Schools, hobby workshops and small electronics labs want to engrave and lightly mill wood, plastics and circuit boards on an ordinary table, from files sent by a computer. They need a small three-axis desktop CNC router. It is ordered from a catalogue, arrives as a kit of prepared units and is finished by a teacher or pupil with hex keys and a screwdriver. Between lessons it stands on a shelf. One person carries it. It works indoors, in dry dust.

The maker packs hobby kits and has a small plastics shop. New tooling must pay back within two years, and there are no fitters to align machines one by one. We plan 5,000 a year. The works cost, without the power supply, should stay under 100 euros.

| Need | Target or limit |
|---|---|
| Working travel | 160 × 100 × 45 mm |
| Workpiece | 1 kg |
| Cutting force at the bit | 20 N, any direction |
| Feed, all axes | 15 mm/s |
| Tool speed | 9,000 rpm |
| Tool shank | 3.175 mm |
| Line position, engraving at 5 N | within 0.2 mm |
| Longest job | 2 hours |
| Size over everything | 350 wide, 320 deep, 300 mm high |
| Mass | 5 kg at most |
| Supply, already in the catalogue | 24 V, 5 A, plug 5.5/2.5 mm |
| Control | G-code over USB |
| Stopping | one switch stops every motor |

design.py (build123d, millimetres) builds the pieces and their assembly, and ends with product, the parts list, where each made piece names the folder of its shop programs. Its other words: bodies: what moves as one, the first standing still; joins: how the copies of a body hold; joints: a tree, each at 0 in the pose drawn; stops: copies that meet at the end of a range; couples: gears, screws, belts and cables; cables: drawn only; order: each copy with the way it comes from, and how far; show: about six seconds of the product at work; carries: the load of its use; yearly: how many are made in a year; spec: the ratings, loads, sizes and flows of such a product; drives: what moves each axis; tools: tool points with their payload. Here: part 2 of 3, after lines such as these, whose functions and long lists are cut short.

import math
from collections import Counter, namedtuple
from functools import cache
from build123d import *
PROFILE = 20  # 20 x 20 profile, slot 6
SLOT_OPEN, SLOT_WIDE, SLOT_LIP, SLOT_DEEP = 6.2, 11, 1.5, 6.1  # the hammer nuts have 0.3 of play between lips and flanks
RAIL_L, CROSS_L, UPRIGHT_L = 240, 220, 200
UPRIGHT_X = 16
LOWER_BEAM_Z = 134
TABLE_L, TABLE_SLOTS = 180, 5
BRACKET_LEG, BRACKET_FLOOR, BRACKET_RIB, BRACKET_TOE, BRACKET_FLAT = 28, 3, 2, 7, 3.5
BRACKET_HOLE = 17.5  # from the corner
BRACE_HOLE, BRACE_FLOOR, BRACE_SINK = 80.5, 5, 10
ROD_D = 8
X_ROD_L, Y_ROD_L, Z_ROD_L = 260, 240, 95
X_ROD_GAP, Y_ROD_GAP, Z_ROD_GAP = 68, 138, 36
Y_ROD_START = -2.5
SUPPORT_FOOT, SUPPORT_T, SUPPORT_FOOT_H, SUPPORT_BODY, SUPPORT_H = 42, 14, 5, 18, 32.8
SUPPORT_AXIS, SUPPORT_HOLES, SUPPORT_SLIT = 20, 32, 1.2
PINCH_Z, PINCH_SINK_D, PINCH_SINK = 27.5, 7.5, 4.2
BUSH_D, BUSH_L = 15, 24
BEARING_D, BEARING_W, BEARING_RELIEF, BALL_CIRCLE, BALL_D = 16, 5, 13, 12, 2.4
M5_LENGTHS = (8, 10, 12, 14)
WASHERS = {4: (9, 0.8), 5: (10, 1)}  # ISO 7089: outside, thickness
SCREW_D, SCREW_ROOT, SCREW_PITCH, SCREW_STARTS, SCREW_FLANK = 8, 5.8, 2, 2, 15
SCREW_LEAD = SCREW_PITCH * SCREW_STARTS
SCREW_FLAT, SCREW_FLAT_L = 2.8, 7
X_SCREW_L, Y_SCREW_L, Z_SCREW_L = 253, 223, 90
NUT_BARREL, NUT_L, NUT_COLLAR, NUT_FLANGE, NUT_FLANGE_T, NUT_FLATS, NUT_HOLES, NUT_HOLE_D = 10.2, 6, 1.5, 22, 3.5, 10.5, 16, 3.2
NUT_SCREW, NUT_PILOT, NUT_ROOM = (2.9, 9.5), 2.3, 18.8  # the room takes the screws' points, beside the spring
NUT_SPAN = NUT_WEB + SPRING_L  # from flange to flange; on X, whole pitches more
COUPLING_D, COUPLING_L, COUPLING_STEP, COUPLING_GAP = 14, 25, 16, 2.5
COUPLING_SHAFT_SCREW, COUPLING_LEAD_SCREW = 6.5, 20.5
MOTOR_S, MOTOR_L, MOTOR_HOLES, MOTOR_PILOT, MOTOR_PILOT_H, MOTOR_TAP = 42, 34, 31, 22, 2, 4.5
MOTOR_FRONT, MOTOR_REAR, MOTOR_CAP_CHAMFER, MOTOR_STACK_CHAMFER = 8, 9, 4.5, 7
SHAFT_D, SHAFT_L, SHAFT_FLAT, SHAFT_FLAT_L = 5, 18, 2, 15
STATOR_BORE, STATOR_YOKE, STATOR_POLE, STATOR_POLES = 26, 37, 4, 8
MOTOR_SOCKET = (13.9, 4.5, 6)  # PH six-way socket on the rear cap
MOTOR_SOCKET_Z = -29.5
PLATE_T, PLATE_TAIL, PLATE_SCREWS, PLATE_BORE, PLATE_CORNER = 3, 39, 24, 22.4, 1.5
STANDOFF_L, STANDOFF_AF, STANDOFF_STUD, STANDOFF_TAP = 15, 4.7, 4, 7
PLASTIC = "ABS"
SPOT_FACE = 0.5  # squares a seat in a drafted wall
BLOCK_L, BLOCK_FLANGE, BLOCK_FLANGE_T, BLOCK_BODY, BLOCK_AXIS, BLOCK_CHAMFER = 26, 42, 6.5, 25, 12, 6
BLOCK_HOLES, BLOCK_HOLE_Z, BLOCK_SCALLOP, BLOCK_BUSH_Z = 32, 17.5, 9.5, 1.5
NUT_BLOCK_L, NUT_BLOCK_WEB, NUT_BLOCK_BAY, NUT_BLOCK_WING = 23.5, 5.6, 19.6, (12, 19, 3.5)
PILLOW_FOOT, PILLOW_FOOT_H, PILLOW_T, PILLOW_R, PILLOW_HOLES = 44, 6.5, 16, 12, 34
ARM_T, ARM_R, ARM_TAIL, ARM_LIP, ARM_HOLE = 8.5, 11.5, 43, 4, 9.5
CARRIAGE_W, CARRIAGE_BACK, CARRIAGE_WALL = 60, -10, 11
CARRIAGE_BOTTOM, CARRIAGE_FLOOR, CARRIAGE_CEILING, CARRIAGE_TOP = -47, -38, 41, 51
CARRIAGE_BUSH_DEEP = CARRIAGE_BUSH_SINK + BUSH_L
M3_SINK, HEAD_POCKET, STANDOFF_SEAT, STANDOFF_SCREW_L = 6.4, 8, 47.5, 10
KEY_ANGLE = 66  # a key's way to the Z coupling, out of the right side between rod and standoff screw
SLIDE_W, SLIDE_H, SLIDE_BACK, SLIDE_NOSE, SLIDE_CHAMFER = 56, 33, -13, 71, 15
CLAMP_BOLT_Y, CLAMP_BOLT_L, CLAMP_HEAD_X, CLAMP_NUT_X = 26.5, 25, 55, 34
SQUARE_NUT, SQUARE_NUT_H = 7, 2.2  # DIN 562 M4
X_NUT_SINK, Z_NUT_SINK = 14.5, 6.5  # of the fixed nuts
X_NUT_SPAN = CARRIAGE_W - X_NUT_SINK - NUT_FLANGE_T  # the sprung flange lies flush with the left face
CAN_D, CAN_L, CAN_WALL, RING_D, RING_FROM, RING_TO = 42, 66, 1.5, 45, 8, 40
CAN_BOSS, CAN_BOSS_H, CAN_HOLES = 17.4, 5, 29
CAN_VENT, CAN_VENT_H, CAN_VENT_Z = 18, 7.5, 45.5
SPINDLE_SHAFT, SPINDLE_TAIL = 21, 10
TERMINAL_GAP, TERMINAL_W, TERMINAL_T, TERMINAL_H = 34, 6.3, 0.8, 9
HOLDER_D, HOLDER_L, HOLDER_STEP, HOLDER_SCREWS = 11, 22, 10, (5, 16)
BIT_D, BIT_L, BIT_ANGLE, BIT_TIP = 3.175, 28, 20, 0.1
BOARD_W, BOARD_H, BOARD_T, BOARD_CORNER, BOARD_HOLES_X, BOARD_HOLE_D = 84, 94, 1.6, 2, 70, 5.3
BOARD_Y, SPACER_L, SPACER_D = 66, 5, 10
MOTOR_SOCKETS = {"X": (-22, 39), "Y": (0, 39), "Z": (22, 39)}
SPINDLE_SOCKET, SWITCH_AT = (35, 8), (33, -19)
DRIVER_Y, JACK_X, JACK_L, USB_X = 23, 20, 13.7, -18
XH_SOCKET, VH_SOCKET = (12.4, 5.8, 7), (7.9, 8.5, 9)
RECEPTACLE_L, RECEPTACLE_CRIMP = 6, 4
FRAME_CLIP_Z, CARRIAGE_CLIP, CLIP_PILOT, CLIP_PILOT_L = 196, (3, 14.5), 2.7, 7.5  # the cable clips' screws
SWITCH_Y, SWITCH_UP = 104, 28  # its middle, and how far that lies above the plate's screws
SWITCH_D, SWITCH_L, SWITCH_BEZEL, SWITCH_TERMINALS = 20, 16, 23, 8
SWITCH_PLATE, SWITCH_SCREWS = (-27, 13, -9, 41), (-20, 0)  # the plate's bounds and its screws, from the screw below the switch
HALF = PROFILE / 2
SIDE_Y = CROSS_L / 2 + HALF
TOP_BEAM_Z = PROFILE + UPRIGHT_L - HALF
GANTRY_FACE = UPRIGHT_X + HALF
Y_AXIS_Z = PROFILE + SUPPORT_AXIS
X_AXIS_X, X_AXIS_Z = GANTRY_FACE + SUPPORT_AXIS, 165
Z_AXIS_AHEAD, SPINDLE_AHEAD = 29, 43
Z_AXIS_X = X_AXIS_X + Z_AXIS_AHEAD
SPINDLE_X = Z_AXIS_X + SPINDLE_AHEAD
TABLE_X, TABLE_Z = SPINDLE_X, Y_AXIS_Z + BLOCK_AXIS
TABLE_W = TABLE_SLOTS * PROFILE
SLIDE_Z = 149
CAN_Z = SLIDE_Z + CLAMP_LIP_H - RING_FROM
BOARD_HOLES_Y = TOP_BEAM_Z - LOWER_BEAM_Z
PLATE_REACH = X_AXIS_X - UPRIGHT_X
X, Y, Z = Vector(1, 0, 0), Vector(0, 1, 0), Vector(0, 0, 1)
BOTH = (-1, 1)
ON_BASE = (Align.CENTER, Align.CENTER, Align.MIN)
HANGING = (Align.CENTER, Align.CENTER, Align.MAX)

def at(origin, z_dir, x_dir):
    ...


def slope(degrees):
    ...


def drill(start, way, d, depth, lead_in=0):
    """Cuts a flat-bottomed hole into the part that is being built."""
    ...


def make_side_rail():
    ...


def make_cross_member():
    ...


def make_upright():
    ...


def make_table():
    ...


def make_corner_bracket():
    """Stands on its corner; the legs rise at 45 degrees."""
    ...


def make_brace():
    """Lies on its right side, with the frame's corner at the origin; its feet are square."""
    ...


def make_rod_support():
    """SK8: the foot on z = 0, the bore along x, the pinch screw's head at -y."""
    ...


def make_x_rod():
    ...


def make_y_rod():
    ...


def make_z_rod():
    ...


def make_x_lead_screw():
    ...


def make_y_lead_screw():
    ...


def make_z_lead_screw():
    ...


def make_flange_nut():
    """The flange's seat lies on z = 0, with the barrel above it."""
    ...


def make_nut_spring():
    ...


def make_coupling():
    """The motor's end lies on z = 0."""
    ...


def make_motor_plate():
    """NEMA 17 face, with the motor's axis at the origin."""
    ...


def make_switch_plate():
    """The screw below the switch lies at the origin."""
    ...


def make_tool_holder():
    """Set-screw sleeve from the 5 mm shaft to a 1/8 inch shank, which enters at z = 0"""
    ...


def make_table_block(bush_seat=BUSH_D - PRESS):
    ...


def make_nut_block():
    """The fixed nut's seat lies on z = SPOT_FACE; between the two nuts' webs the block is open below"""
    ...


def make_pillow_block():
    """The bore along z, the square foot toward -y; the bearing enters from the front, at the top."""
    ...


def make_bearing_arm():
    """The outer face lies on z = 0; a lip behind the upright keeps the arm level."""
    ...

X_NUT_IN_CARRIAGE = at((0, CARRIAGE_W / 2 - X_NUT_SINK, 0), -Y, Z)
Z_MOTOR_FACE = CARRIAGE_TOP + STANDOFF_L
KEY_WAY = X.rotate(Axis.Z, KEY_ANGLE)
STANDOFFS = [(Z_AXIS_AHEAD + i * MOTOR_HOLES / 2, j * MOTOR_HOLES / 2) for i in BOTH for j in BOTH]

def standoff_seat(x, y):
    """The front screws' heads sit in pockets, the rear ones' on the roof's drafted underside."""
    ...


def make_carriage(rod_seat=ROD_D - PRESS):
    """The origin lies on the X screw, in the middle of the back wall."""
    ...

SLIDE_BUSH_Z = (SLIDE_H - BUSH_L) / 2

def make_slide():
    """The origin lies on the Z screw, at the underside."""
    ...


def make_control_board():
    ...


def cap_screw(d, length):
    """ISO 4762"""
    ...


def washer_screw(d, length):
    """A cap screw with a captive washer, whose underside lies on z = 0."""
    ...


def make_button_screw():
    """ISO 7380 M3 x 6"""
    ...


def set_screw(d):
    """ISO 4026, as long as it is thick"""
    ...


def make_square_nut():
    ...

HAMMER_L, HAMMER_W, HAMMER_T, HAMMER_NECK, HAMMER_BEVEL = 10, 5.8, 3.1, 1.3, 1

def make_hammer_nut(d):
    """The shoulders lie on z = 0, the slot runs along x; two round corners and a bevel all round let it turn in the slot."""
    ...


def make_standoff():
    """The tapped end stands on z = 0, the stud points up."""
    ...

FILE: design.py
def tapping_screw(d, length):
    """Pan head, cross recess"""
    head, high = {2.9: (5.5, 2.4), 3.5: (6.6, 2.9)}[d]
    with BuildPart() as screw:
        with BuildSketch(Plane.XZ):
            with BuildLine():
                Polyline((head / 3, high), (0, high), (0, -length), (0.1 * d, -length), (d / 2, 0.8 * d - length), (d / 2, 0), (head / 2, 0), (head / 2, 0.6 * high))
                RadiusArc((head / 2, 0.6 * high), (head / 3, high), -high / 2)
            make_face()
        revolve(axis=Axis.Z)
        with Locations((0, 0, high)), PolarLocations(0, 2, angular_range=180):
            Box(d, 0.8, high / 2, align=HANGING, mode=Mode.SUBTRACT)
    return screw.part


def tube(outside, bore, length):
    with BuildPart() as part:
        Cylinder(outside / 2, length, align=ON_BASE)
        Hole(bore / 2)
    return part.part


# ================================================================ bought: nylon P-clip, at both ends of the moving leads
P_CLIP_NYLON_D = 5  # diameter of the cable or bundle that it holds
P_CLIP_NYLON_W = 10  # width of the band
P_CLIP_NYLON_T = 1.2  # thickness of the band
P_CLIP_NYLON_BEND = 1  # inner radius of the upper leg's bend
P_CLIP_NYLON_HOLE = 4.4  # screw hole
P_CLIP_NYLON_HX = 10.5  # from the cable's axis to the screw
P_CLIP_NYLON_END = 15.5  # from the cable's axis to the legs' end


def make_p_clip_nylon_band():
    r, b = P_CLIP_NYLON_D / 2 + P_CLIP_NYLON_T / 2, P_CLIP_NYLON_BEND + P_CLIP_NYLON_T / 2  # to the middle of the band: the loop, the upper leg's bend
    zl, zu = r + P_CLIP_NYLON_T / 2, 1.5 * P_CLIP_NYLON_T + 0.2
    fall = math.asin((zl - zu - b) / (r + b))
    xb = (r + b) * math.cos(fall)
    deg = math.degrees(fall)
    with BuildPart() as band:
        with BuildLine(Plane.XZ) as path:
            Line((P_CLIP_NYLON_END, P_CLIP_NYLON_T / 2), (0, P_CLIP_NYLON_T / 2))
            CenterArc((0, zl), r, -90, -270 - deg)
            CenterArc((xb, zu + b), b, 180 - deg, 90 + deg)
            Line((xb, zu), (P_CLIP_NYLON_END, zu))
        with BuildSketch(Plane(origin=(P_CLIP_NYLON_END, 0, P_CLIP_NYLON_T / 2), x_dir=(0, 1, 0), z_dir=(-1, 0, 0))):
            Rectangle(P_CLIP_NYLON_W, P_CLIP_NYLON_T)
        sweep(path=path.line)
        with Locations((P_CLIP_NYLON_HX, 0)):
            Cylinder(P_CLIP_NYLON_HOLE / 2, 10, mode=Mode.SUBTRACT)
        fillet(band.edges().filter_by(Axis.Z).group_by(Axis.X)[-1], 0.4 * P_CLIP_NYLON_W)  # the legs' rounded ends
    return band.part


CLIP_GRIP = 2 * P_CLIP_NYLON_T + 0.2


# ================================================================ bought: bearings
def make_ball_bush():
    with BuildPart() as bush:
        Cylinder(BUSH_D / 2, BUSH_L, align=ON_BASE)
        chamfer(bush.edges().filter_by(GeomType.CIRCLE), 0.3)
        with BuildSketch(Plane.XZ):
            with Locations((BUSH_D / 2, BUSH_L / 2)), GridLocations(0, 16.4, 1, 2):
                Rectangle(0.7, 1.1)  # circlip grooves
        revolve(axis=Axis.Z, mode=Mode.SUBTRACT)
        drill((0, 0, 0), Z, 12.2, 0.45)
        drill((0, 0, BUSH_L), -Z, 12.2, 0.45)
        Hole(ROD_D / 2 + 0.02)
    return bush.part


def make_bearing_outer():
    with BuildPart() as ring:
        Cylinder(BEARING_D / 2, BEARING_W, align=ON_BASE)
        drill((0, 0, 0), Z, 13.8, 0.3)  # the shields lie below the faces
        drill((0, 0, BEARING_W), -Z, 13.8, 0.3)
        Hole(5.4)
        with Locations((0, 0, BEARING_W / 2)):
            Torus(BALL_CIRCLE / 2, BALL_D / 2)  # the row of balls
    return ring.part


def make_bearing_inner():
    with BuildPart() as ring:
        Cylinder(5.3, BEARING_W, align=ON_BASE)
        Hole(SCREW_D / 2)
        with Locations((0, 0, BEARING_W / 2)):
            Torus(BALL_CIRCLE / 2, BALL_D / 2 + 0.03, mode=Mode.SUBTRACT)
    return ring.part


# ================================================================ bought: stepper, with its face on z = 0 and its socket at -y
STACK_TOP, STACK_BOTTOM = -MOTOR_FRONT, MOTOR_REAR - MOTOR_L
STACK_L = STACK_TOP - STACK_BOTTOM
MOTOR_BEARINGS = (-4, 1.5 - MOTOR_L)  # two 625 bearings
TIE_HEAD, TIE_SINK = 5.4, 2


def motor_outline(corner):
    with BuildSketch() as outline:
        Rectangle(MOTOR_S, MOTOR_S)
        chamfer(outline.vertices(), corner)
    return outline.sketch


def make_stepper_case():
    """Both end caps and the eight-pole stack."""
    cap, stack = motor_outline(MOTOR_CAP_CHAMFER), motor_outline(MOTOR_STACK_CHAMFER)
    with BuildPart() as case:
        extrude(cap, amount=-MOTOR_FRONT)
        extrude(Pos(0, 0, STACK_TOP) * stack, amount=-STACK_L)
        extrude(Pos(0, 0, STACK_BOTTOM) * cap, amount=-MOTOR_REAR)
        Cylinder(MOTOR_PILOT / 2, MOTOR_PILOT_H, align=ON_BASE)
        with BuildSketch(Plane.XY.offset(STACK_TOP + 3)):
            RegularPolygon(STATOR_YOKE / 2, STATOR_POLES, major_radius=False, rotation=180 / STATOR_POLES)
        extrude(amount=-STACK_L - 6, mode=Mode.SUBTRACT)
        with BuildSketch(Plane.XY.offset(STACK_TOP)):
            with PolarLocations(STATOR_BORE / 2 - 1, STATOR_POLES):
                Rectangle((STATOR_YOKE - STATOR_BORE) / 2 + 1.5, STATOR_POLE, align=(Align.MIN, Align.CENTER))
                Rectangle(2.3, 2 * STATOR_POLE, align=(Align.MIN, Align.CENTER))  # pole shoes
            Circle(STATOR_BORE / 2, mode=Mode.SUBTRACT)
        extrude(amount=-STACK_L)
        drill((0, 0, MOTOR_BEARINGS[0] + BEARING_W), -Z, BEARING_D, MOTOR_BEARINGS[0] + BEARING_W - MOTOR_BEARINGS[1])
        Hole(4)
        for corner in GridLocations(MOTOR_HOLES, MOTOR_HOLES, 2, 2):
            drill(corner.position, -Z, 3, MOTOR_TAP)  # M3
            drill(corner.position - Z * MOTOR_L, Z, TIE_HEAD + 0.6, TIE_SINK)
    return case.part


def make_stepper_coils():
    with BuildPart() as coil:
        with BuildSketch(Plane.YZ.offset(STATOR_BORE / 2 + 1.5)):
            with Locations((0, STACK_TOP - STACK_L / 2)):
                RectangleRounded(STATOR_POLE + 6, STACK_L + 5, 3)
                Rectangle(STATOR_POLE, STACK_L, mode=Mode.SUBTRACT)
        extrude(amount=3.5)
    with BuildPart() as coils:
        with PolarLocations(0, STATOR_POLES):
            add(coil.part)
    return coils.part


def motor_bearings(heights):
    ring = tube(BEARING_D, SHAFT_D + 0.06, BEARING_W)
    with BuildPart() as bearings:
        with Locations(*[(0, 0, z) for z in heights]):
            add(ring)
    return bearings.part


def make_stepper_tie_screws():
    with BuildPart() as heads:
        with Locations((0, 0, 0.2 - MOTOR_L)), GridLocations(MOTOR_HOLES, MOTOR_HOLES, 2, 2):
            Cylinder(TIE_HEAD / 2, TIE_SINK - 0.2, align=ON_BASE)
            Box(3.2, 0.8, 1.2, align=ON_BASE, mode=Mode.SUBTRACT)
            Box(0.8, 3.2, 1.2, align=ON_BASE, mode=Mode.SUBTRACT)
    return heads.part


def make_stepper_rotor():
    """Two cups round the magnet, on a shaft whose flat faces -y."""
    with BuildPart() as rotor:
        with Locations((0, 0, SHAFT_L)):
            Cylinder(SHAFT_D / 2, SHAFT_L - MOTOR_BEARINGS[1], align=HANGING)
        chamfer(rotor.edges().group_by(Axis.Z)[-1], 0.3)
        with Locations((0, 0, MOTOR_BEARINGS[1] + BEARING_W + 0.1)):  # the shoulders between the bearings take the screw's thrust
            Cylinder(4, MOTOR_BEARINGS[0] - MOTOR_BEARINGS[1] - BEARING_W - 0.2, align=ON_BASE)
        with Locations((0, 0, STACK_TOP - STACK_L / 2)):
            Cylinder(STATOR_BORE / 2 - 2, STACK_L)
        with Locations((0, 0, STACK_TOP - 4), (0, 0, STACK_BOTTOM + 4)):
            Cylinder(STATOR_BORE / 2 - 0.2, 8)
        with Locations((0, -SHAFT_FLAT, SHAFT_L)):
            Box(SHAFT_D, SHAFT_D, SHAFT_FLAT_L, align=(Align.CENTER, Align.MAX, Align.MAX), mode=Mode.SUBTRACT)
    return rotor.part


# ================================================================ bought: plugs and sockets, which stand on z = 0
SOCKET_WALL, SOCKET_FLOOR, PLUG_GRIP, PLUG_PRESS = 0.7, 1.5, 3, 0.04


def socket(size):
    """A shrouded header with a keyway in one wall."""
    w, d, h = size
    with BuildPart() as housing:
        Box(w, d, h, align=ON_BASE)
        with Locations((0, 0, SOCKET_FLOOR)):
            Box(w - 2 * SOCKET_WALL, d - 2 * SOCKET_WALL, h, align=ON_BASE, mode=Mode.SUBTRACT)
            Box(w / 3, d, h, align=(Align.CENTER, Align.MAX, Align.MIN), mode=Mode.SUBTRACT)
    return housing.part


def plug(size):
    w, d, h = size
    with BuildPart() as housing:
        with Locations((0, 0, SOCKET_FLOOR)):
            Box(w - 2 * SOCKET_WALL, d - 2 * SOCKET_WALL + PLUG_PRESS, h - SOCKET_FLOOR, align=ON_BASE)
            Box(w / 3 - 0.2, d / 2, h - SOCKET_FLOOR, align=(Align.CENTER, Align.MAX, Align.MIN))  # key
        with Locations((0, 0, h)):
            Box(w, d, PLUG_GRIP, align=ON_BASE)
    return housing.part


# ================================================================ bought: stepper driver modules
DRIVER_L, DRIVER_W, DRIVER_ROWS, DRIVER_WAYS, DRIVER_CHIP, DRIVER_CHIP_T = 20.3, 15.2, 12.7, 8, 5, 0.9
PIN_PITCH, PIN_S, PIN_L, HEADER_H, HEADER_HOLE, PIN_STRIP = 2.54, 0.64, 6, 8.5, 1, 2.5
SINK_S, SINK_H, SINK_BASE, SINK_FIN, SINK_FINS = 9, 5, 1.2, 0.8, 5


def make_driver_header():
    with BuildPart() as header:
        Box(DRIVER_L, PIN_STRIP, HEADER_H, align=ON_BASE)
        with Locations((0, 0, HEADER_H)), GridLocations(PIN_PITCH, 0, DRIVER_WAYS, 1):
            Box(PIN_S, PIN_S - PLUG_PRESS, PIN_L + 0.5, align=HANGING, mode=Mode.SUBTRACT)
    return header.part


def make_stepper_driver():
    """The pin strips stand on z = 0."""
    with BuildPart() as module:
        with GridLocations(0, DRIVER_ROWS, 1, 2):
            Box(DRIVER_L, PIN_STRIP, PIN_STRIP, align=ON_BASE)
        with Locations((0, 0, PIN_STRIP)):
            Box(DRIVER_L, DRIVER_W, BOARD_T, align=ON_BASE)
        with Locations((0, 0, -PIN_L)), GridLocations(PIN_PITCH, DRIVER_ROWS, DRIVER_WAYS, 2):
            Box(PIN_S, PIN_S, PIN_L + PIN_STRIP + BOARD_T + 1, align=ON_BASE)
        with Locations((0, 0, PIN_STRIP + BOARD_T)):
            Box(DRIVER_CHIP, DRIVER_CHIP, DRIVER_CHIP_T, align=ON_BASE)
            with Locations((7.8, -2.5)):
                Cylinder(1.5, 1.2, align=ON_BASE)  # current trimmer
    return module.part


def make_heat_sink():
    with BuildPart() as sink:
        Box(SINK_S, SINK_S, SINK_BASE, align=ON_BASE)
        with GridLocations((SINK_S - SINK_FIN) / (SINK_FINS - 1), 0, SINK_FINS, 1):
            Box(SINK_FIN, SINK_S, SINK_H, align=ON_BASE)
    return sink.part


# ================================================================ bought: 775 spindle motor, with its lower face on z = 0
SPINDLE_BEARINGS = (1 - CAN_BOSS_H, CAN_L - BEARING_W + 1)
ARMATURE_D, ARMATURE_FROM, ARMATURE_TO, COMMUTATOR_D, BRUSH_Z = 28, 8, 38, 11, 55


def make_spindle_can():
    r, inside = CAN_D / 2, CAN_D / 2 - CAN_WALL
    boss, seat = CAN_BOSS / 2, BEARING_D / 2
    with BuildPart() as can:
        with BuildSketch(Plane.XZ) as wall:
            Polygon((4, -CAN_BOSS_H), (boss, -CAN_BOSS_H), (boss, 0), (r, 0), (r, RING_FROM), (RING_D / 2, RING_FROM), (RING_D / 2, RING_TO), (r, RING_TO), (r, CAN_L),
                    (boss + 1, CAN_L), (boss, CAN_L + 2), (4, CAN_L + 2), (4, CAN_L + 1), (seat, CAN_L + 1), (seat, CAN_L - 3), (inside, CAN_L - 3),
                    (inside, 2), (seat, 2), (seat, 1 - CAN_BOSS_H), (4, 1 - CAN_BOSS_H), align=None)
            fillet([v for v in wall.vertices() if v.X == r and v.Y in (0, CAN_L)], 1.2)
        revolve(axis=Axis.Z)
        for side in (Plane.XZ, Plane.YZ):  # cooling slots
            with BuildSketch(side):
                with Locations((0, CAN_VENT_Z)):
                    RectangleRounded(CAN_VENT, CAN_VENT_H, 2)
            extrude(amount=CAN_D, both=True, mode=Mode.SUBTRACT)
        with Locations((0, 0, CAN_L)):
            with PolarLocations(CAN_HOLES / 2, 4, 45):
                Hole(2.2, 3)
            with PolarLocations(r, 4, 10), GridLocations(0, 7, 1, 2):  # staked notches of the end cap
                Box(1.6, 1.6, 3.5, align=HANGING, mode=Mode.SUBTRACT)
        for side in BOTH:
            drill((side * CAN_HOLES / 2, 0, 0), Z, 4, 2)  # M4
    return can.part


def make_spindle_magnets():
    with BuildPart() as magnets:
        with BuildSketch(Plane.XY.offset(RING_FROM)):
            Circle(CAN_D / 2 - CAN_WALL)
            Circle(ARMATURE_D / 2 + 0.5, mode=Mode.SUBTRACT)
            Rectangle(CAN_D, 10, mode=Mode.SUBTRACT)
        extrude(amount=RING_TO - RING_FROM)
    return magnets.part


def make_spindle_brushes():
    with BuildPart() as brushes:
        for side in BOTH:
            with Locations((0, side * (COMMUTATOR_D / 2 + 0.1), BRUSH_Z)):
                Box(5, 12, 5, align=(Align.CENTER, Align.MIN if side > 0 else Align.MAX, Align.CENTER))
            with Locations((0, side * TERMINAL_GAP / 2, BRUSH_Z)):
                Box(5, 1.2, CAN_L - 3 - BRUSH_Z, align=ON_BASE)
    return brushes.part


def make_spindle_terminals():
    with BuildPart() as terminals:
        for side in BOTH:
            with BuildSketch(Plane.XZ.offset(side * TERMINAL_GAP / 2)) as spade:
                with Locations((0, CAN_L)):
                    Rectangle(TERMINAL_W, TERMINAL_H, align=(Align.CENTER, Align.MIN))
                fillet(spade.vertices().group_by(Axis.Y)[-1], 2)
                with Locations((0, CAN_L + TERMINAL_H - 3.5)):
                    Circle(0.9, mode=Mode.SUBTRACT)
            extrude(amount=TERMINAL_T / 2, both=True)
    return terminals.part


def make_spindle_armature():
    """Shaft, five-slot stack, fan and commutator."""
    with BuildPart() as armature:
        with Locations((0, 0, -SPINDLE_SHAFT)):
            Cylinder(SHAFT_D / 2, SPINDLE_SHAFT + CAN_L + SPINDLE_TAIL, align=ON_BASE)
        chamfer(armature.edges().filter_by(GeomType.CIRCLE), 0.3)
        with Locations((0, 0, SPINDLE_BEARINGS[0] + BEARING_W + 0.1)):
            Cylinder(4, SPINDLE_BEARINGS[1] - SPINDLE_BEARINGS[0] - BEARING_W - 0.2, align=ON_BASE)
        with BuildSketch(Plane.XY.offset(ARMATURE_FROM)):
            Circle(ARMATURE_D / 2)
            with PolarLocations(ARMATURE_D / 2, 5):
                Rectangle(5, 2, mode=Mode.SUBTRACT)
        extrude(amount=ARMATURE_TO - ARMATURE_FROM)
        with Locations((0, 0, CAN_VENT_Z - CAN_VENT_H / 2)):
            Cylinder(17, 1, align=ON_BASE)
            with PolarLocations(13, 9):
                Box(7, 1, CAN_VENT_H - 1, align=ON_BASE)
        with Locations((0, 0, BRUSH_Z)):
            Cylinder(COMMUTATOR_D / 2, 9)
    return armature.part


def make_receptacle():
    """Pushed on a spade terminal, whose tip lies on z = 0"""
    with BuildPart() as receptacle:
        Box(TERMINAL_W + 0.8, TERMINAL_T + 0.8, RECEPTACLE_L, align=HANGING)
        Box(TERMINAL_W, TERMINAL_T - PLUG_PRESS, RECEPTACLE_L, align=HANGING, mode=Mode.SUBTRACT)
        Box(TERMINAL_W - 3, TERMINAL_T + 0.8, RECEPTACLE_L, align=(Align.CENTER, Align.MAX, Align.MAX), mode=Mode.SUBTRACT)
        Cylinder(1.4, RECEPTACLE_CRIMP, align=ON_BASE)
    return receptacle.part


def make_stop_switch():
    """A round rocker switch: the bezel stands on z = 0, barrel and spades hang below."""
    with BuildPart() as switch:
        Cylinder(SWITCH_BEZEL / 2, 2, align=ON_BASE)
        Cylinder(SWITCH_D / 2, SWITCH_L, align=HANGING)
        with BuildSketch(Plane.YZ):
            Polygon((-7, 2), (7, 2), (7, 6), (-7, 3), align=None)
        extrude(amount=4.5, both=True)
        with Locations((0, 0, -SWITCH_L)), GridLocations(0, SWITCH_TERMINALS, 1, 2):
            Box(TERMINAL_W, TERMINAL_T, TERMINAL_H, align=HANGING)
    return switch.part


def make_v_bit():
    """The tip lies on z = 0; the cone is ground to half its thickness, which leaves the cutting edge."""
    cone = (BIT_D - BIT_TIP) / 2 / slope(BIT_ANGLE / 2)
    with BuildPart() as bit:
        with BuildSketch(Plane.XZ):
            Polygon((0, 0), (BIT_TIP / 2, 0), (BIT_D / 2, cone), (BIT_D / 2, BIT_L), (0, BIT_L), align=None)
        revolve(axis=Axis.Z)
        Box(BIT_D, BIT_D, cone + 3, align=(Align.CENTER, Align.MIN, Align.MIN), mode=Mode.SUBTRACT)
    return bit.part


# ================================================================ places
RAILS = [at((0, side * SIDE_Y, HALF), X, Y) for side in BOTH]
CROSSES = [at((x, -CROSS_L / 2, z), Y, X) for x, z in ((HALF, HALF), (RAIL_L - HALF, HALF), (UPRIGHT_X, LOWER_BEAM_Z), (UPRIGHT_X, TOP_BEAM_Z))]
UPRIGHTS = [at((UPRIGHT_X, side * SIDE_Y, PROFILE), Z, X) for side in BOTH]
REAR, FRONT, LOWER_BEAM, TOP_BEAM = (f"Cross member-{k}" for k in (1, 2, 3, 4))
RAIL, UPRIGHT = ({-1: f"{name}-1", 1: f"{name}-2"} for name in ("Side rail", "Upright"))

# corner brackets: the corner, and for each leg its direction and the profile that it lies on
CORNERS = [(Vector(x, side * CROSS_L / 2, HALF), (way, RAIL[side]), (Y * -side, cross)) for x, way, cross in ((PROFILE, X, REAR), (RAIL_L - PROFILE, -X, FRONT)) for side in BOTH]
CORNERS += [(Vector(UPRIGHT_X, side * CROSS_L / 2, z + way.Z * HALF), (way, UPRIGHT[side]), (Y * -side, beam)) for z, way, beam in ((LOWER_BEAM_Z, Z, LOWER_BEAM), (TOP_BEAM_Z, -Z, TOP_BEAM)) for side in BOTH]
CORNERS += [(Vector(GANTRY_FACE, side * SIDE_Y, PROFILE), (Z, UPRIGHT[side]), (X, RAIL[side])) for side in BOTH]
BRACKETS = [at(corner, a + b, a - b) for corner, (a, _), (b, _) in CORNERS]
BRACES = [at((GANTRY_FACE, side * SIDE_Y + HALF, PROFILE), -Y, X) for side in BOTH]

SUPPORTS = [(at((x, side * Y_ROD_GAP / 2, PROFILE), Z, X), cross) for x, cross in ((HALF, REAR), (RAIL_L - HALF, FRONT)) for side in BOTH]
SUPPORTS += [(at((GANTRY_FACE, side * SIDE_Y, X_AXIS_Z + level * X_ROD_GAP / 2), X, -Y if (side, level) == (-1, 1) else Y), UPRIGHT[side]) for level in (1, -1) for side in BOTH]

OUTER_SLOT = (TABLE_W - PROFILE) / 2
BLOCKS = [at((TABLE_X + end * (OUTER_SLOT - BLOCK_HOLE_Z), side * Y_ROD_GAP / 2, Y_AXIS_Z), X * end, Y * end) for end in BOTH for side in BOTH]
NUT_BLOCK = at((TABLE_X - NUT_BLOCK_L / 2, 0, Y_AXIS_Z), X, Y)
PILLOW = at((RAIL_L - HALF - PILLOW_T / 2, 0, Y_AXIS_Z), X, Y)
ARM = at((X_AXIS_X, -SIDE_Y - HALF - ARM_T, X_AXIS_Z), Y, X)
CARRIAGE = Pos(X_AXIS_X, 0, X_AXIS_Z)
SLIDE = Pos(Z_AXIS_X, 0, SLIDE_Z)
SPINDLE = Pos(SPINDLE_X, 0, CAN_Z)
HOLDER = SPINDLE * Pos(0, 0, -SPINDLE_SHAFT - HOLDER_STEP)
BIT = SPINDLE * Pos(0, 0, -SPINDLE_SHAFT - BIT_L)
BOARD = at((UPRIGHT_X - HALF - SPACER_L, BOARD_Y, LOWER_BEAM_Z + BOARD_HOLES_Y / 2), -X, -Y)
BOARD_HOLES = [(i * BOARD_HOLES_X / 2, j * BOARD_HOLES_Y / 2) for i in BOTH for j in BOTH]

# the three drives, in the order X, Y, Z
ROTORS = [at((X_AXIS_X, SIDE_Y + HALF + PLATE_T, X_AXIS_Z), -Y, X), at((-PLATE_T, 0, Y_AXIS_Z), X, Z), at((Z_AXIS_X, 0, X_AXIS_Z + Z_MOTOR_FACE), -Z, KEY_WAY)]
MOTORS = [place * Rot(0, 0, turn) for place, turn in zip(ROTORS, (-90, 0, KEY_ANGLE - 90))]
PLATES = ROTORS[:2]
COUPLINGS = [place * Pos(0, 0, COUPLING_GAP) for place in ROTORS]
SCREWS = [place * Pos(0, 0, COUPLING_STEP) for place in COUPLINGS]
NUTS = [CARRIAGE * X_NUT_IN_CARRIAGE, NUT_BLOCK * Pos(0, 0, SPOT_FACE), SLIDE * Pos(0, 0, Z_NUT_SINK)]
SPRUNG_NUTS = [place * at((0, 0, span), -Z, X) for place, span in zip(NUTS, (X_NUT_SPAN, NUT_SPAN, NUT_SPAN))]
BEARINGS = [ARM * Pos(0, 0, ARM_T - BEARING_W), PILLOW * Pos(0, 0, PILLOW_T - BEARING_W)]
GRUBS = [place * at(way * (flat + 4) + Z * z, way, Z) for place in COUPLINGS for way, flat, z in ((-Y, SHAFT_FLAT, COUPLING_SHAFT_SCREW), (X, SCREW_FLAT, COUPLING_LEAD_SCREW))]
BUSHES = [place * Pos(0, 0, BLOCK_BUSH_Z) for place in BLOCKS]
BUSHES += [CARRIAGE * at((0, side * (CARRIAGE_W / 2 - CARRIAGE_BUSH_DEEP), level * X_ROD_GAP / 2), Y * side, X) for side in BOTH for level in BOTH]
BUSHES += [SLIDE * Pos(0, side * Z_ROD_GAP / 2, SLIDE_BUSH_Z) for side in BOTH]
MOTOR_PLUGS = [place * at((0, -MOTOR_S / 2, MOTOR_SOCKET_Z), -Y, X) for place in MOTORS]
BOARD_PLUGS = [BOARD * Pos(*MOTOR_SOCKETS[axis], BOARD_T) for axis in "XYZ"]
DRIVERS = [BOARD * Pos(MOTOR_SOCKETS[axis][0], DRIVER_Y, BOARD_T + HEADER_H) for axis in "XYZ"]
POWER_PLUGS = SPINDLE_PLUG, SWITCH_PLUG = [BOARD * Pos(*spot, BOARD_T) for spot in (SPINDLE_SOCKET, SWITCH_AT)]
CLIPS = [at((UPRIGHT_X - HALF, SIDE_Y, FRAME_CLIP_Z), -X, -Y), CARRIAGE * at((*CARRIAGE_CLIP, CARRIAGE_TOP), Z, -Y)]
RECEPTACLES = [SPINDLE * Pos(0, side * TERMINAL_GAP / 2, CAN_L + TERMINAL_H) for side in BOTH]
SWITCH_STAND = at((RAIL_L, SWITCH_Y, HALF), X, Y)
SWITCH = SWITCH_STAND * Pos(0, SWITCH_UP, PLATE_T)
RECEPTACLES += [SWITCH * at((0, side * SWITCH_TERMINALS / 2, -SWITCH_L - TERMINAL_H), -Z, X) for side in BOTH]

# every M5 screw into a slot: what it holds, the profile, its place on the profile's face (z outward, x along the slot) and the thickness under its head
Bolt = namedtuple("Bolt", "holds profile place grip")
BOLTS = [Bolt(f"Corner bracket-{k}", bar, at(corner + along * BRACKET_HOLE, out, along), BRACKET_FLOOR)
         for k, (corner, *legs) in enumerate(CORNERS, 1) for (along, bar), (out, _) in (legs, legs[::-1])]
BOLTS += [Bolt(f"Brace-{k}", bar, at(Vector(GANTRY_FACE, side * SIDE_Y, PROFILE) + along * BRACE_HOLE, out, along), BRACE_FLOOR)
          for k, side in enumerate(BOTH, 1) for bar, along, out in ((RAIL[side], X, Z), (UPRIGHT[side], Z, X))]
BOLTS += [Bolt(f"Rod support-{k}", bar, place * at((0, side * SUPPORT_HOLES / 2, 0), Z, Y), SUPPORT_FOOT_H) for k, (place, bar) in enumerate(SUPPORTS, 1) for side in BOTH]
BOLTS += [Bolt(name, "Table-1", place * at((side * BLOCK_HOLES / 2, BLOCK_AXIS, z), -Y, X), BLOCK_FLANGE_T)
          for name, place, z in [*((f"Table block-{k}", p, BLOCK_HOLE_Z) for k, p in enumerate(BLOCKS, 1)), ("Nut block-1", NUT_BLOCK, NUT_BLOCK_L / 2)] for side in BOTH]
BOLTS += [Bolt("Pillow block-1", FRONT, PILLOW * at((side * PILLOW_HOLES / 2, -SUPPORT_AXIS, PILLOW_T / 2), Y, X), PILLOW_FOOT_H) for side in BOTH]
BOLTS += [Bolt("Bearing arm-1", UPRIGHT[-1], ARM * at((-PLATE_REACH, 0, ARM_T), -Z, Y), ARM_T)]
BOLTS += [Bolt(f"Motor plate-{k}", bar, place * at((-PLATE_REACH, side * PLATE_SCREWS / 2, PLATE_T), -Z, Y), PLATE_T)
          for k, (place, bar) in enumerate(zip(PLATES, (UPRIGHT[1], REAR)), 1) for side in BOTH]
BOLTS += [Bolt("Control board-1", TOP_BEAM if y > 0 else LOWER_BEAM, BOARD * Pos(x, y, -SPACER_L), SPACER_L + BOARD_T) for x, y in BOARD_HOLES]
BOLTS += [Bolt("Switch plate-1", FRONT, SWITCH_STAND * Pos(x, 0, 0), PLATE_T) for x in SWITCH_SCREWS]


def bolt_kind(bolt):
    """Brackets take screws with a captive washer; all else the longest stock screw that stays clear of the slot's floor."""
    if bolt.holds.startswith("Corner bracket"):
        return "Bracket screw"
    return f"Screw M5x{max(length for length in M5_LENGTHS if length - bolt.grip <= SLOT_DEEP - 0.5)}"


def bolt_heads(kind):
    return [b.place * Pos(0, 0, b.grip) for b in BOLTS if bolt_kind(b) == kind]


if __name__ == "__main__":
    side_rail, cross_member, upright, bracket, brace, support = make_side_rail(), make_cross_member(), make_upright(), make_corner_bracket(), make_brace(), make_rod_support()
    x_rod, y_rod, z_rod, bush, table_block = make_x_rod(), make_y_rod(), make_z_rod(), make_ball_bush(), make_table_block()
    flange_nut, nut_screw, spring, coupling, plate = make_flange_nut(), tapping_screw(*NUT_SCREW), make_nut_spring(), make_coupling(), make_motor_plate()
    case, coils, rotor, ties, stepper_bearings = make_stepper_case(), make_stepper_coils(), make_stepper_rotor(), make_stepper_tie_screws(), motor_bearings(MOTOR_BEARINGS)
    outer_ring, inner_ring, standoff, spacer = make_bearing_outer(), make_bearing_inner(), make_standoff(), tube(SPACER_D, BOARD_HOLE_D, SPACER_L)
    m5x8, m5x10, m5x12, m4x12, m3x10, m3x6 = cap_screw(5, 8), cap_screw(5, 10), cap_screw(5, 12), cap_screw(4, 12), cap_screw(3, STANDOFF_SCREW_L), make_button_screw()
    hammer_nut, bracket_screw, grub_m4, grub_m3, receptacle = make_hammer_nut(5), washer_screw(5, 8), set_screw(4), set_screw(3), make_receptacle()

    ph_socket, ph_plug, xh_socket, xh_plug = socket(MOTOR_SOCKET), plug(MOTOR_SOCKET), socket(XH_SOCKET), plug(XH_SOCKET)
    vh_socket, vh_plug = socket(VH_SOCKET), plug(VH_SOCKET)
    header, driver, heat_sink, clip = make_driver_header(), make_stepper_driver(), make_heat_sink(), make_p_clip_nylon_band()
    assembly = Compound(children=[
        *[place * side_rail for place in RAILS],  # Side rail
        *[place * cross_member for place in CROSSES],  # Cross member
        *[place * upright for place in UPRIGHTS],  # Upright
        *[place * bracket for place in BRACKETS],  # Corner bracket
        *[place * brace for place in BRACES],  # Brace
        *[place * support for place, _ in SUPPORTS],  # Rod support
        *[at((X_AXIS_X, -X_ROD_L / 2, X_AXIS_Z + level * X_ROD_GAP / 2), Y, X) * x_rod for level in (1, -1)],  # X rod
        *[at((Y_ROD_START, side * Y_ROD_GAP / 2, Y_AXIS_Z), X, Y) * y_rod for side in BOTH],  # Y rod
        *[CARRIAGE * Pos(Z_AXIS_AHEAD, side * Z_ROD_GAP / 2, CARRIAGE_TOP - Z_ROD_L) * z_rod for side in BOTH],  # Z rod
        at((TABLE_X, -TABLE_L / 2, TABLE_Z + HALF), Y, X) * make_table(),  # Table-1
        *[place * table_block for place in BLOCKS],  # Table block
        NUT_BLOCK * make_nut_block(),  # Nut block-1
        PILLOW * make_pillow_block(),  # Pillow block-1
        ARM * make_bearing_arm(),  # Bearing arm-1
        CARRIAGE * make_carriage(),  # Carriage-1
        SLIDE * make_slide(),  # Slide-1
        *[place * bush for place in BUSHES],  # Ball bush
        SCREWS[0] * make_x_lead_screw(),  # X lead screw-1
        SCREWS[1] * make_y_lead_screw(),  # Y lead screw-1
        SCREWS[2] * make_z_lead_screw(),  # Z lead screw-1
        *[place * flange_nut for place in NUTS + SPRUNG_NUTS],  # Flange nut
        *[place * at((side * NUT_HOLES / 2, 0, -NUT_FLANGE_T), -Z, X) * nut_screw for place in NUTS for side in BOTH],  # Flange screw
        *[place * spring for place in SPRUNG_NUTS],  # Nut spring
        *[place * coupling for place in COUPLINGS],  # Coupling
        *[place * grub_m4 for place in GRUBS],  # Set screw M4
        *[place * outer_ring for place in BEARINGS],  # Bearing outer ring
        *[place * inner_ring for place in BEARINGS],  # Bearing inner ring
        *[place * plate for place in PLATES],  # Motor plate
        *[place * case for place in MOTORS],  # Stepper case
        *[place * coils for place in MOTORS],  # Stepper coils
        *[place * stepper_bearings for place in MOTORS],  # Stepper bearings
        *[place * ties for place in MOTORS],  # Stepper tie screws
        *[place * ph_socket for place in MOTOR_PLUGS],  # Stepper socket
        *[place * rotor for place in ROTORS],  # Stepper rotor
        *[CARRIAGE * Pos(x, y, CARRIAGE_TOP) * standoff for x, y in STANDOFFS],  # Standoff
        SPINDLE * make_spindle_can(),  # Spindle can-1
        SPINDLE * make_spindle_magnets(),  # Spindle magnets-1
        SPINDLE * make_spindle_brushes(),  # Spindle brushes-1
        SPINDLE * make_spindle_terminals(),  # Spindle terminals-1
        SPINDLE * motor_bearings(SPINDLE_BEARINGS),  # Spindle bearings-1
        SPINDLE * make_spindle_armature(),  # Spindle armature-1
        HOLDER * make_tool_holder(),  # Tool holder-1
        *[HOLDER * at((side * (d / 2 + 3), 0, z), X * side, Z) * grub_m3 for side, d, z in zip(BOTH, (BIT_D, SHAFT_D), HOLDER_SCREWS)],  # Set screw M3
        BIT * make_v_bit(),  # V bit-1
        SWITCH_STAND * make_switch_plate(),  # Switch plate-1
        SWITCH * make_stop_switch(),  # Stop switch-1
        BOARD * make_control_board(),  # Control board-1
        *[BOARD * Pos(x, y, -SPACER_L) * spacer for x, y in BOARD_HOLES],  # Board spacer
        *[place * Pos(0, side * DRIVER_ROWS / 2, -HEADER_H) * header for place in DRIVERS for side in BOTH],  # Driver header
        *[place * driver for place in DRIVERS],  # Stepper driver
        *[place * Pos(0, 0, PIN_STRIP + BOARD_T + DRIVER_CHIP_T) * heat_sink for place in DRIVERS],  # Driver heat sink
        *[place * xh_socket for place in BOARD_PLUGS],  # Board motor socket
        *[place * vh_socket for place in POWER_PLUGS],  # Board power socket
        *[place * xh_plug for place in BOARD_PLUGS],  # Board motor plug
        *[place * vh_plug for place in POWER_PLUGS],  # Board power plug
        *[place * ph_plug for place in MOTOR_PLUGS],  # Stepper plug
        *[place * receptacle for place in RECEPTACLES],  # Spade receptacle
        *[place * Pos(-P_CLIP_NYLON_HX, 0) * clip for place in CLIPS],  # Cable clip
        CLIPS[0] * Pos(0, 0, CLIP_GRIP) * cap_screw(4, 8),  # Frame clip screw-1
        CLIPS[0] * Pos(0, 0, -SLOT_LIP) * Rot(0, 0, 90) * make_hammer_nut(4),  # Frame clip nut-1
        CLIPS[1] * Pos(0, 0, CLIP_GRIP) * tapping_screw(3.5, 9.5),  # Carriage clip screw-1
        *[place * bracket_screw for place in bolt_heads("Bracket screw")],  # Bracket screw
        *[place * m5x8 for place in bolt_heads("Screw M5x8")],  # Screw M5x8
        *[place * m5x10 for place in bolt_heads("Screw M5x10")],  # Screw M5x10
        *[place * m5x12 for place in bolt_heads("Screw M5x12")],  # Screw M5x12
        bolt_heads("Screw M5x14")[0] * cap_screw(5, 14),  # Screw M5x14-1
        *[bolt.place * Pos(0, 0, -SLOT_LIP) * hammer_nut for bolt in BOLTS],  # Hammer nut
        *[place * at((0, PINCH_SINK - SUPPORT_BODY / 2, PINCH_Z), -Y, X) * m4x12 for place, _ in SUPPORTS],  # Pinch screw
        *[place * Pos(i * MOTOR_HOLES / 2, j * MOTOR_HOLES / 2, PLATE_T) * m3x6 for place in PLATES for i in BOTH for j in BOTH],  # Motor screw
        *[CARRIAGE * at((x, y, standoff_seat(x, y)), -Z, X) * m3x10 for x, y in STANDOFFS],  # Standoff screw
        SLIDE * at((CLAMP_HEAD_X, CLAMP_BOLT_Y, SLIDE_H / 2), X, Y) * washer_screw(4, CLAMP_BOLT_L),  # Clamp bolt-1
        SLIDE * at((CLAMP_NUT_X, CLAMP_BOLT_Y, SLIDE_H / 2), -X, Y) * make_square_nut(),  # Clamp nut-1
    ])


# ================================================================ product
def copies(piece, *numbers):
    return [f"{piece}-{k}" for k in numbers]


def bolt_names(holds=None, profile=None):
    """The M5 screws that hold those copies, on that profile."""
    count, names = Counter(), []
    for bolt in BOLTS:
        kind = bolt_kind(bolt)
        count[kind] += 1
        if (holds is None or bolt.holds in holds) and profile in (None, bolt.profile):
            names.append(f"{kind}-{count[kind]}")
    return names


def nut_names(profile):
    return [f"Hammer nut-{k}" for k, bolt in enumerate(BOLTS, 1) if bolt.profile == profile]


def put(names, way=None, travel=30):
    step = {"put": [names] if isinstance(names, str) else list(names)}
    return step if way is None else {**step, "from": list(way), "travel": travel}


def group(name, *steps):
    return {"group": name, "steps": list(steps)}


def outward(place):
    return Plane(place).z_dir


def drop_in(name, place):
    """A hammer nut goes in through the slot's mouth, and turns a quarter."""
    way = outward(place)
    return {**put(name, way, 8), "turn": {"at": list(place.position), "axis": list(way), "angle": 90}}


def hammer_nuts(holds, profile=None):
    return [drop_in(f"Hammer nut-{k}", bolt.place) for k, bolt in enumerate(BOLTS, 1) if bolt.holds in holds and profile in (None, bolt.profile)]


def screw_down(holds, profile=None, open_side=None):
    """One step for each direction in which those copies' M5 screws go in. Within a frame they are set on the key from its open side."""
    ways = {}
    for bolt, name in zip(BOLTS, bolt_names()):
        if bolt.holds in holds and profile in (None, bolt.profile):
            ways.setdefault(tuple(round(v) for v in outward(bolt.place)), []).append(name)
    if open_side:
        return [{"put": names, "path": [list(Vector(way) * 26), list(open_side * 30)]} for way, names in ways.items()]
    return [put(names, way, 16) for way, names in ways.items()]


def bolted(holds, *steps, profile=None, open_side=None):
    """Those copies' hammer nuts, the steps that bring the copies, and their screws."""
    return [*hammer_nuts(holds, profile), *steps, *screw_down(holds, profile, open_side)]


def brackets(*numbers, profile=None):
    names = copies("Corner bracket", *numbers)
    return bolted(names, *(put(name, outward(BRACKETS[k - 1]), 12) for name, k in zip(names, numbers)), profile=profile)


def put_stepper(k, way=None):
    return put([f"Stepper {part}-{k}" for part in ("case", "coils", "bearings", "tie screws", "socket", "rotor")], way)


def fixed_nut(k):
    way = -outward(NUTS[k - 1])
    return [put(f"Flange nut-{k}", way, 25), put(copies("Flange screw", 2 * k - 1, 2 * k), way, 25)]


def sprung_nut(k, travel=25):
    """One hand presses the nut into its keyed pocket from outside, while the other winds the screw in."""
    way = outward(NUTS[k - 1])
    return [put(f"Nut spring-{k}", way, travel), put(f"Flange nut-{k + 3}", way, travel)]


def wind_in(k, travel):
    """A lead screw is screwed through its nuts, from the motor's side if travel is positive."""
    place = SCREWS[k - 1]
    return {**put(f"{'XYZ'[k - 1]} lead screw-1", outward(place) * -math.copysign(1, travel), abs(travel)), "lead": SCREW_LEAD, "at": list(place.position)}


def put_grub(k):
    return put(f"Set screw M4-{k}", outward(GRUBS[k - 1]), 40 if k == 6 else 10)


def motor_unit(k):
    """Stepper, plate and coupling of the X or Y axis."""
    way = outward(ROTORS[k - 1])
    return group(f"motor {k}", put_stepper(k), put(f"Motor plate-{k}", way), put(copies("Motor screw", *range(4 * k - 3, 4 * k + 1)), way, 10), put(f"Coupling-{k}", way), put_grub(2 * k - 1))


def put_standoff_screws():
    """The rear pair goes straight in; the front pair is set under the ceiling from the sides, and driven through the slide."""
    return [put(copies("Standoff screw", 1, 2), -Z, 110), *({"put": [f"Standoff screw-{k}"], "path": [[0, 0, -17], [0, side * 25, 0]]} for k, side in zip((3, 4), BOTH))]


def put_support(k, way):
    return [put(f"Rod support-{k}", way), put(f"Pinch screw-{k}", -Plane(SUPPORTS[k - 1][0]).y_dir, 18)]


def bearing_rings(k):
    return [f"Bearing outer ring-{k}", f"Bearing inner ring-{k}"]


def via(body, point, way):
    return [body, list(point), list(Vector(way).normalized())]


def plug_mouth(place, size, pin=0):
    return (place * Pos(pin, 0, size[2] + PLUG_GRIP)).position


def stepper_lead(k, body, *way):
    start, end = BOARD_PLUGS[k - 1], MOTOR_PLUGS[k - 1]
    return {"d": 3.2, "finish": "black rubber", "through": [via("frame", plug_mouth(start, XH_SOCKET), -X), *way, via(body, plug_mouth(end, MOTOR_SOCKET), -outward(end))]}


def through_clip(body, place, way):
    middle = (place * Pos(-P_CLIP_NYLON_HX, 0, P_CLIP_NYLON_D / 2 + P_CLIP_NYLON_T)).position
    return [(body, middle + way * (end * P_CLIP_NYLON_W / 2), way) for end in BOTH]


# the Z lead and the spindle wires: down through the upright's clip, a loop that pays out as the carriage runs left, over the beam and through the carriage's clip
HARNESS = [("frame", (-29, 78, 204), (0, 1, 0.3)), ("frame", (-12, 119, 213), (1, 1, -0.2)), *through_clip("frame", CLIPS[0], -Z),
           ("frame", (-14, 120, 152), (-1, -1, -1)), ("frame", (-35, 90, 156), (-0.2, -1, 1)), ("frame", (-35, 82, 200), Z),
           ("carriage", (-8, 70, 231), (1, -0.8, 0.1)), ("carriage", (22, 34, 226), (1, -0.9, -0.3)), *through_clip("carriage", CLIPS[1], X)]


def in_harness(u, v, harness=HARNESS):
    """The way of one lead that lies that far off the middle of the bundle."""
    points, across = [], X
    for body, point, way in harness:
        way = Vector(way).normalized()
        across = (across - way * across.dot(way)).normalized()
        points.append(via(body, Vector(point) + across * u + way.cross(across) * v, way))
    return points


def spindle_wire(side, finish):
    """From the board along the harness, past the Z motor's right side, to one terminal."""
    start, end = plug_mouth(SPINDLE_PLUG, VH_SOCKET, -2 * side), RECEPTACLES[side > 0].position + Z * RECEPTACLE_CRIMP
    beside = Vector(Z_AXIS_X + 8, MOTOR_S / 2 + 7 + side, X_AXIS_Z + Z_MOTOR_FACE)
    return {"d": 1.8, "finish": finish, "through": [via("frame", start, -X), via("frame", start + Vector(-15, 16, 6), (-0.2, 1, 0.5)), *in_harness(0.9 * side, -1.3),
                                                    via("carriage", beside, (1, 0, 1.2)), via("slide", end + Z * 8, -Z), via("slide", end, -Z)]}


# the switch's wires: down behind the gantry, under its lower beam and along the right rail's inner slot, clear of the table
SWITCH_WAY = [("frame", (-22, 50, 128), (0.1, 0.8, -1)), ("frame", (0, 102, 42), (1, 0, -0.4)), ("frame", (50, 103, 26), (1, 0, -0.5)), ("frame", (70, 107, 10), (1, 0.3, 0)),
              ("frame", (84, 114, 10), X), ("frame", (140, 114, 10), X), ("frame", (154, 107, 10), (1, -0.3, 0))]


def switch_wire(side):
    """From the board to one terminal of the stop switch."""
    start, end = plug_mouth(SWITCH_PLUG, VH_SOCKET, -2 * side), (RECEPTACLES[2 + (side > 0)] * Pos(0, 0, RECEPTACLE_CRIMP)).position
    return {"d": 1.8, "finish": "red plastic", "through": [via("frame", start, -X), *in_harness(1.4 * side, 0, SWITCH_WAY), via("frame", end, X)]}


def made(folder, material, finish, **more):
    return {"folder": folder, "material": material, "finish": finish, **more}


def bought(name, material, finish, grams, **more):
    return {"bought": name, "material": material, "finish": finish, "grams": grams, **more}


def nut_set(k):
    return [*copies("Flange nut", k, k + 3), f"Nut spring-{k}", *copies("Flange screw", 2 * k - 1, 2 * k)]


def washer_screw_piece(d, length, pitch, grams):
    return bought(f"socket cap screw M{d} x {length} with captive washer, ISO 10644", "steel", "nickel", grams, threads=[thread(True, d, pitch, (0, 0, 0), (0, 0, WASHERS[d][1] - length))])


def thread(male, d, pitch, start, end):
    return {"male": male, "d": d, "pitch": pitch, "from": list(start), "to": list(end)}


STEPPER = "NEMA stepper motor 17, 42 x 34, D shaft 5 x 18, 1.3 A, 0.26 N m"
MOTOR_775 = "brushed DC motor 775, 24 V 60 W, 9000 rpm, ball bearings"
EXTRUDED, MOULDED = ("aluminium 6063-T6", "#dcdddb anodised aluminium"), (PLASTIC, "#838c8f plastic")
TABLE_BLOCKS = [*copies("Table block", 1, 2, 3, 4), "Nut block-1"]
SPINDLE_PARTS = [f"Spindle {part}-1" for part in ("can", "magnets", "brushes", "terminals", "bearings")]
SOLDERED = [*copies("Driver header", 1, 2, 3, 4, 5, 6), *copies("Board motor socket", 1, 2, 3), *copies("Board power socket", 1, 2)]
X_STOP = SIDE_Y - SUPPORT_T / 2 - CARRIAGE_W / 2
Y_REAR_STOP, Y_FRONT_STOP = HALF + SUPPORT_T / 2 - (TABLE_X - TABLE_W / 2), RAIL_L - HALF - SUPPORT_T / 2 - (TABLE_X + TABLE_W / 2)
Z_LOWER_STOP, Z_UPPER_STOP = X_AXIS_Z + CARRIAGE_FLOOR - SLIDE_Z, X_AXIS_Z + CARRIAGE_CEILING - SLIDE_Z - SLIDE_H

product = {
    "name": "CNC desktop router",
    "yearly": 5000,
    "pieces": {
        "Side rail": made("side_rail", *EXTRUDED),
        "Cross member": made("cross_member", *EXTRUDED),
        "Upright": made("upright", *EXTRUDED),
        "Table": made("table", *EXTRUDED),
        "Brace": made("brace", *MOULDED),
        "Table block": made("table_block", *MOULDED),
        "Nut block": made("nut_block", *MOULDED),
        "Pillow block": made("pillow_block", *MOULDED),
        "Bearing arm": made("bearing_arm", *MOULDED),
        "Carriage": made("carriage", *MOULDED),
        "Slide": made("slide", *MOULDED),
        "X rod": made("x_rod", "hardened shaft steel", "chrome"),
        "Y rod": made("y_rod", "hardened shaft steel", "chrome"),
        "Z rod": made("z_rod", "hardened shaft steel", "chrome"),
        "Nut spring": made("nut_spring", "spring steel", "steel"),
        "Coupling": made("coupling", "aluminium 6061-T6", "#1b1b1d anodised aluminium"),
        "Motor plate": made("motor_plate", "mild steel S235", "blackened steel"),
        "Switch plate": made("switch_plate", "mild steel S235", "blackened steel"),
        "Tool holder": made("tool_holder", "stainless steel 303", "stainless steel"),
        "Control board": made("control_board", "FR4", "green"),
        "Corner bracket": bought("corner bracket 2028 for profile 20, slot 6, die-cast aluminium", "aluminium A380", "aluminium", 12),
        "Rod support": bought("shaft support SK8, bore 8, centre height 20, aluminium", "aluminium", "aluminium", 24,
                              threads=[thread(False, 4, 0.7, (0, SUPPORT_SLIT / 2, PINCH_Z), (0, SUPPORT_BODY / 2, PINCH_Z))]),
        **{f"{axis} lead screw": bought(f"rolled lead screw Tr8 x 4 (P2), stainless, cut to {length}, one end with a flat", "stainless steel 304", "stainless steel", round(0.3 * length))
           for axis, length in zip("XYZ", (X_SCREW_L, Y_SCREW_L, Z_SCREW_L))},
        "Flange nut": bought("T8 flange nut Tr8 x 4 (P2), flange 22 x 10.5, 11 long, brass", "brass", "brass", 7),
        "Ball bush": bought("linear ball bush 8 x 15 x 24, standard, 274 N", "bearing steel", "blackened steel", 16),
        "Bearing outer ring": {"bought": "BEARING 688"},
        "Bearing inner ring": {"bought": "BEARING 688"},
        "Stepper case": bought(STEPPER, "laminated steel", "black paint", 132,
                               threads=[thread(False, 3, 0.5, p.position, p.position - Z * MOTOR_TAP) for p in GridLocations(MOTOR_HOLES, MOTOR_HOLES, 2, 2)]),
        "Stepper coils": bought(STEPPER, "copper", "copper", 26),
        "Stepper bearings": bought(STEPPER, "bearing steel", "steel", 10),
        "Stepper tie screws": bought(STEPPER, "steel", "blackened steel", 1.2),
        "Stepper socket": bought(STEPPER, "PA6", "white plastic", 1),
        "Stepper rotor": bought(STEPPER, "steel", "ground steel", 50),
        "Spindle can": bought(MOTOR_775, "steel", "zinc steel", 130),
        "Spindle magnets": bought(MOTOR_775, "ferrite", "dark grey", 65),
        "Spindle brushes": bought(MOTOR_775, "carbon", "black", 4),
        "Spindle terminals": bought(MOTOR_775, "brass", "brass", 0.7),
        "Spindle bearings": bought(MOTOR_775, "bearing steel", "steel", 10),
        "Spindle armature": bought(MOTOR_775, "steel", "ground steel", 140),
        "V bit": bought("engraving V-bit, 20 degrees, 0.1 tip, 3.175 shank", "tungsten carbide", "ground steel", 2.5),
        "Standoff": bought("male-female hexagon standoff M3 x 15 + 4, 4.7 across flats, brass", "brass", "brass", 2.3,
                           threads=[thread(False, 3, 0.5, (0, 0, 0), (0, 0, STANDOFF_TAP)), thread(True, 3, 0.5, (0, 0, STANDOFF_L), (0, 0, STANDOFF_L + STANDOFF_STUD))]),
        "Board spacer": bought("round spacer M5 x 5, bore 5.3, outside 10, nylon", "pa6", "natural white nylon", 0.3),
        "Driver header": bought("female header, 8 ways, 2.54 pitch, 3 A", "PA6", "black plastic", 0.34),
        "Stepper driver": bought("A4988 stepper driver module, 35 V, 2 A", "FR4", "#1f7a3c plastic", 1.3),
        "Driver heat sink": bought("heat sink 9 x 9 x 5 with thermal tape", "aluminium", "aluminium", 0.6),
        "Board motor socket": bought("JST XH header, 4 ways, 3 A", "PA6", "white plastic", 0.4),
        "Board power socket": bought("JST VH header, 2 ways, 10 A", "PA6", "white plastic", 0.6),
        "Board motor plug": bought("JST XH plug, 4 ways, 3 A, crimped to the stepper lead", "PA6", "white plastic", 0.5),
        "Board power plug": bought("JST VH plug, 2 ways, 10 A, crimped to the spindle's or the switch's lead", "PA6", "white plastic", 0.7),
        "Stop switch": bought("round rocker switch, on-off, red, for a 20 hole, spades 6.3, 24 V DC 10 A", "PA6", "red plastic", 7),
        "Stepper plug": bought("JST PH plug, 6 ways, 2 A, crimped to the stepper lead", "PA6", "white plastic", 0.4),
        "Spade receptacle": bought("spade receptacle 6.3, crimped to the spindle's or the switch's lead", "brass", "brass", 0.45),
        **{name: bought(f"hammer nut for profile 20, slot 6, M{d}, steel", "mild steel", "zinc steel", grams, threads=[thread(False, d, pitch, (0, 0, HAMMER_NECK), (0, 0, -HAMMER_T))])
           for name, d, pitch, grams in (("Hammer nut", 5, 0.8, 1.0), ("Frame clip nut", 4, 0.7, 1.2))},
        "Cable clip": bought("nylon P-clip 5 mm, 10 wide, M4, black", "pa6", "black plastic", 0.6),
        "Frame clip screw": {"bought": "ISO4762 M4x8", "finish": "nickel"},
        "Carriage clip screw": {"bought": "TAPPING 3.5x9.5"},
        "Flange screw": {"bought": "TAPPING 2.9x9.5"},
        "Bracket screw": washer_screw_piece(5, 8, 0.8, 3.3),
        **{f"Screw M5x{length}": {"bought": f"ISO4762 M5x{length}", "finish": "nickel"} for length in M5_LENGTHS},
        "Pinch screw": {"bought": "ISO4762 M4x12", "finish": "blackened steel"},
        "Motor screw": {"bought": "ISO7380 M3x6", "finish": "nickel"},
        "Standoff screw": {"bought": f"ISO4762 M3x{STANDOFF_SCREW_L}"},
        # drawn up to 0.4 N m: 500 N, which is 10 MPa under the washer and 15 under the nut
        "Clamp bolt": washer_screw_piece(4, CLAMP_BOLT_L, 0.7, 3.6),
        "Clamp nut": bought("square thin nut M4, DIN 562", "steel", "zinc steel", 0.6, threads=[thread(False, 4, 0.7, (0, 0, 0), (0, 0, SQUARE_NUT_H))]),
        # set screws that stay put go in with medium thread-locker; the bit's stays dry
        "Set screw M4": {"bought": "ISO4026 M4x4"},
        "Set screw M3": {"bought": "ISO4026 M3x3"},
    },
    # the end bearings' inner rings are a slip fit on the thread, and turn with it by friction alone
    "bodies": {
        "frame": ["Side rail-1"],
        "table": ["Table-1", *TABLE_BLOCKS, *copies("Ball bush", 1, 2, 3, 4), *nut_set(2), *bolt_names(profile="Table-1"), *nut_names("Table-1")],
        "carriage": ["Carriage-1", *copies("Ball bush", 5, 6, 7, 8), *nut_set(1), *copies("Z rod", 1, 2), *copies("Standoff", 1, 2, 3, 4),
                     *copies("Standoff screw", 1, 2, 3, 4), *put_stepper(3)["put"][:-1], "Stepper plug-3", "Cable clip-2", "Carriage clip screw-1"],
        "slide": ["Slide-1", *copies("Ball bush", 9, 10), *nut_set(3), *SPINDLE_PARTS, *copies("Spade receptacle", 1, 2), "Clamp bolt-1", "Clamp nut-1"],
        "X screw": ["X lead screw-1", "Stepper rotor-1", "Coupling-1", *copies("Set screw M4", 1, 2), "Bearing inner ring-1"],
        "Y screw": ["Y lead screw-1", "Stepper rotor-2", "Coupling-2", *copies("Set screw M4", 3, 4), "Bearing inner ring-2"],
        "Z screw": ["Z lead screw-1", "Stepper rotor-3", "Coupling-3", *copies("Set screw M4", 5, 6)],
        "cutter": ["Spindle armature-1", "Tool holder-1", "V bit-1", *copies("Set screw M3", 1, 2)],
    },
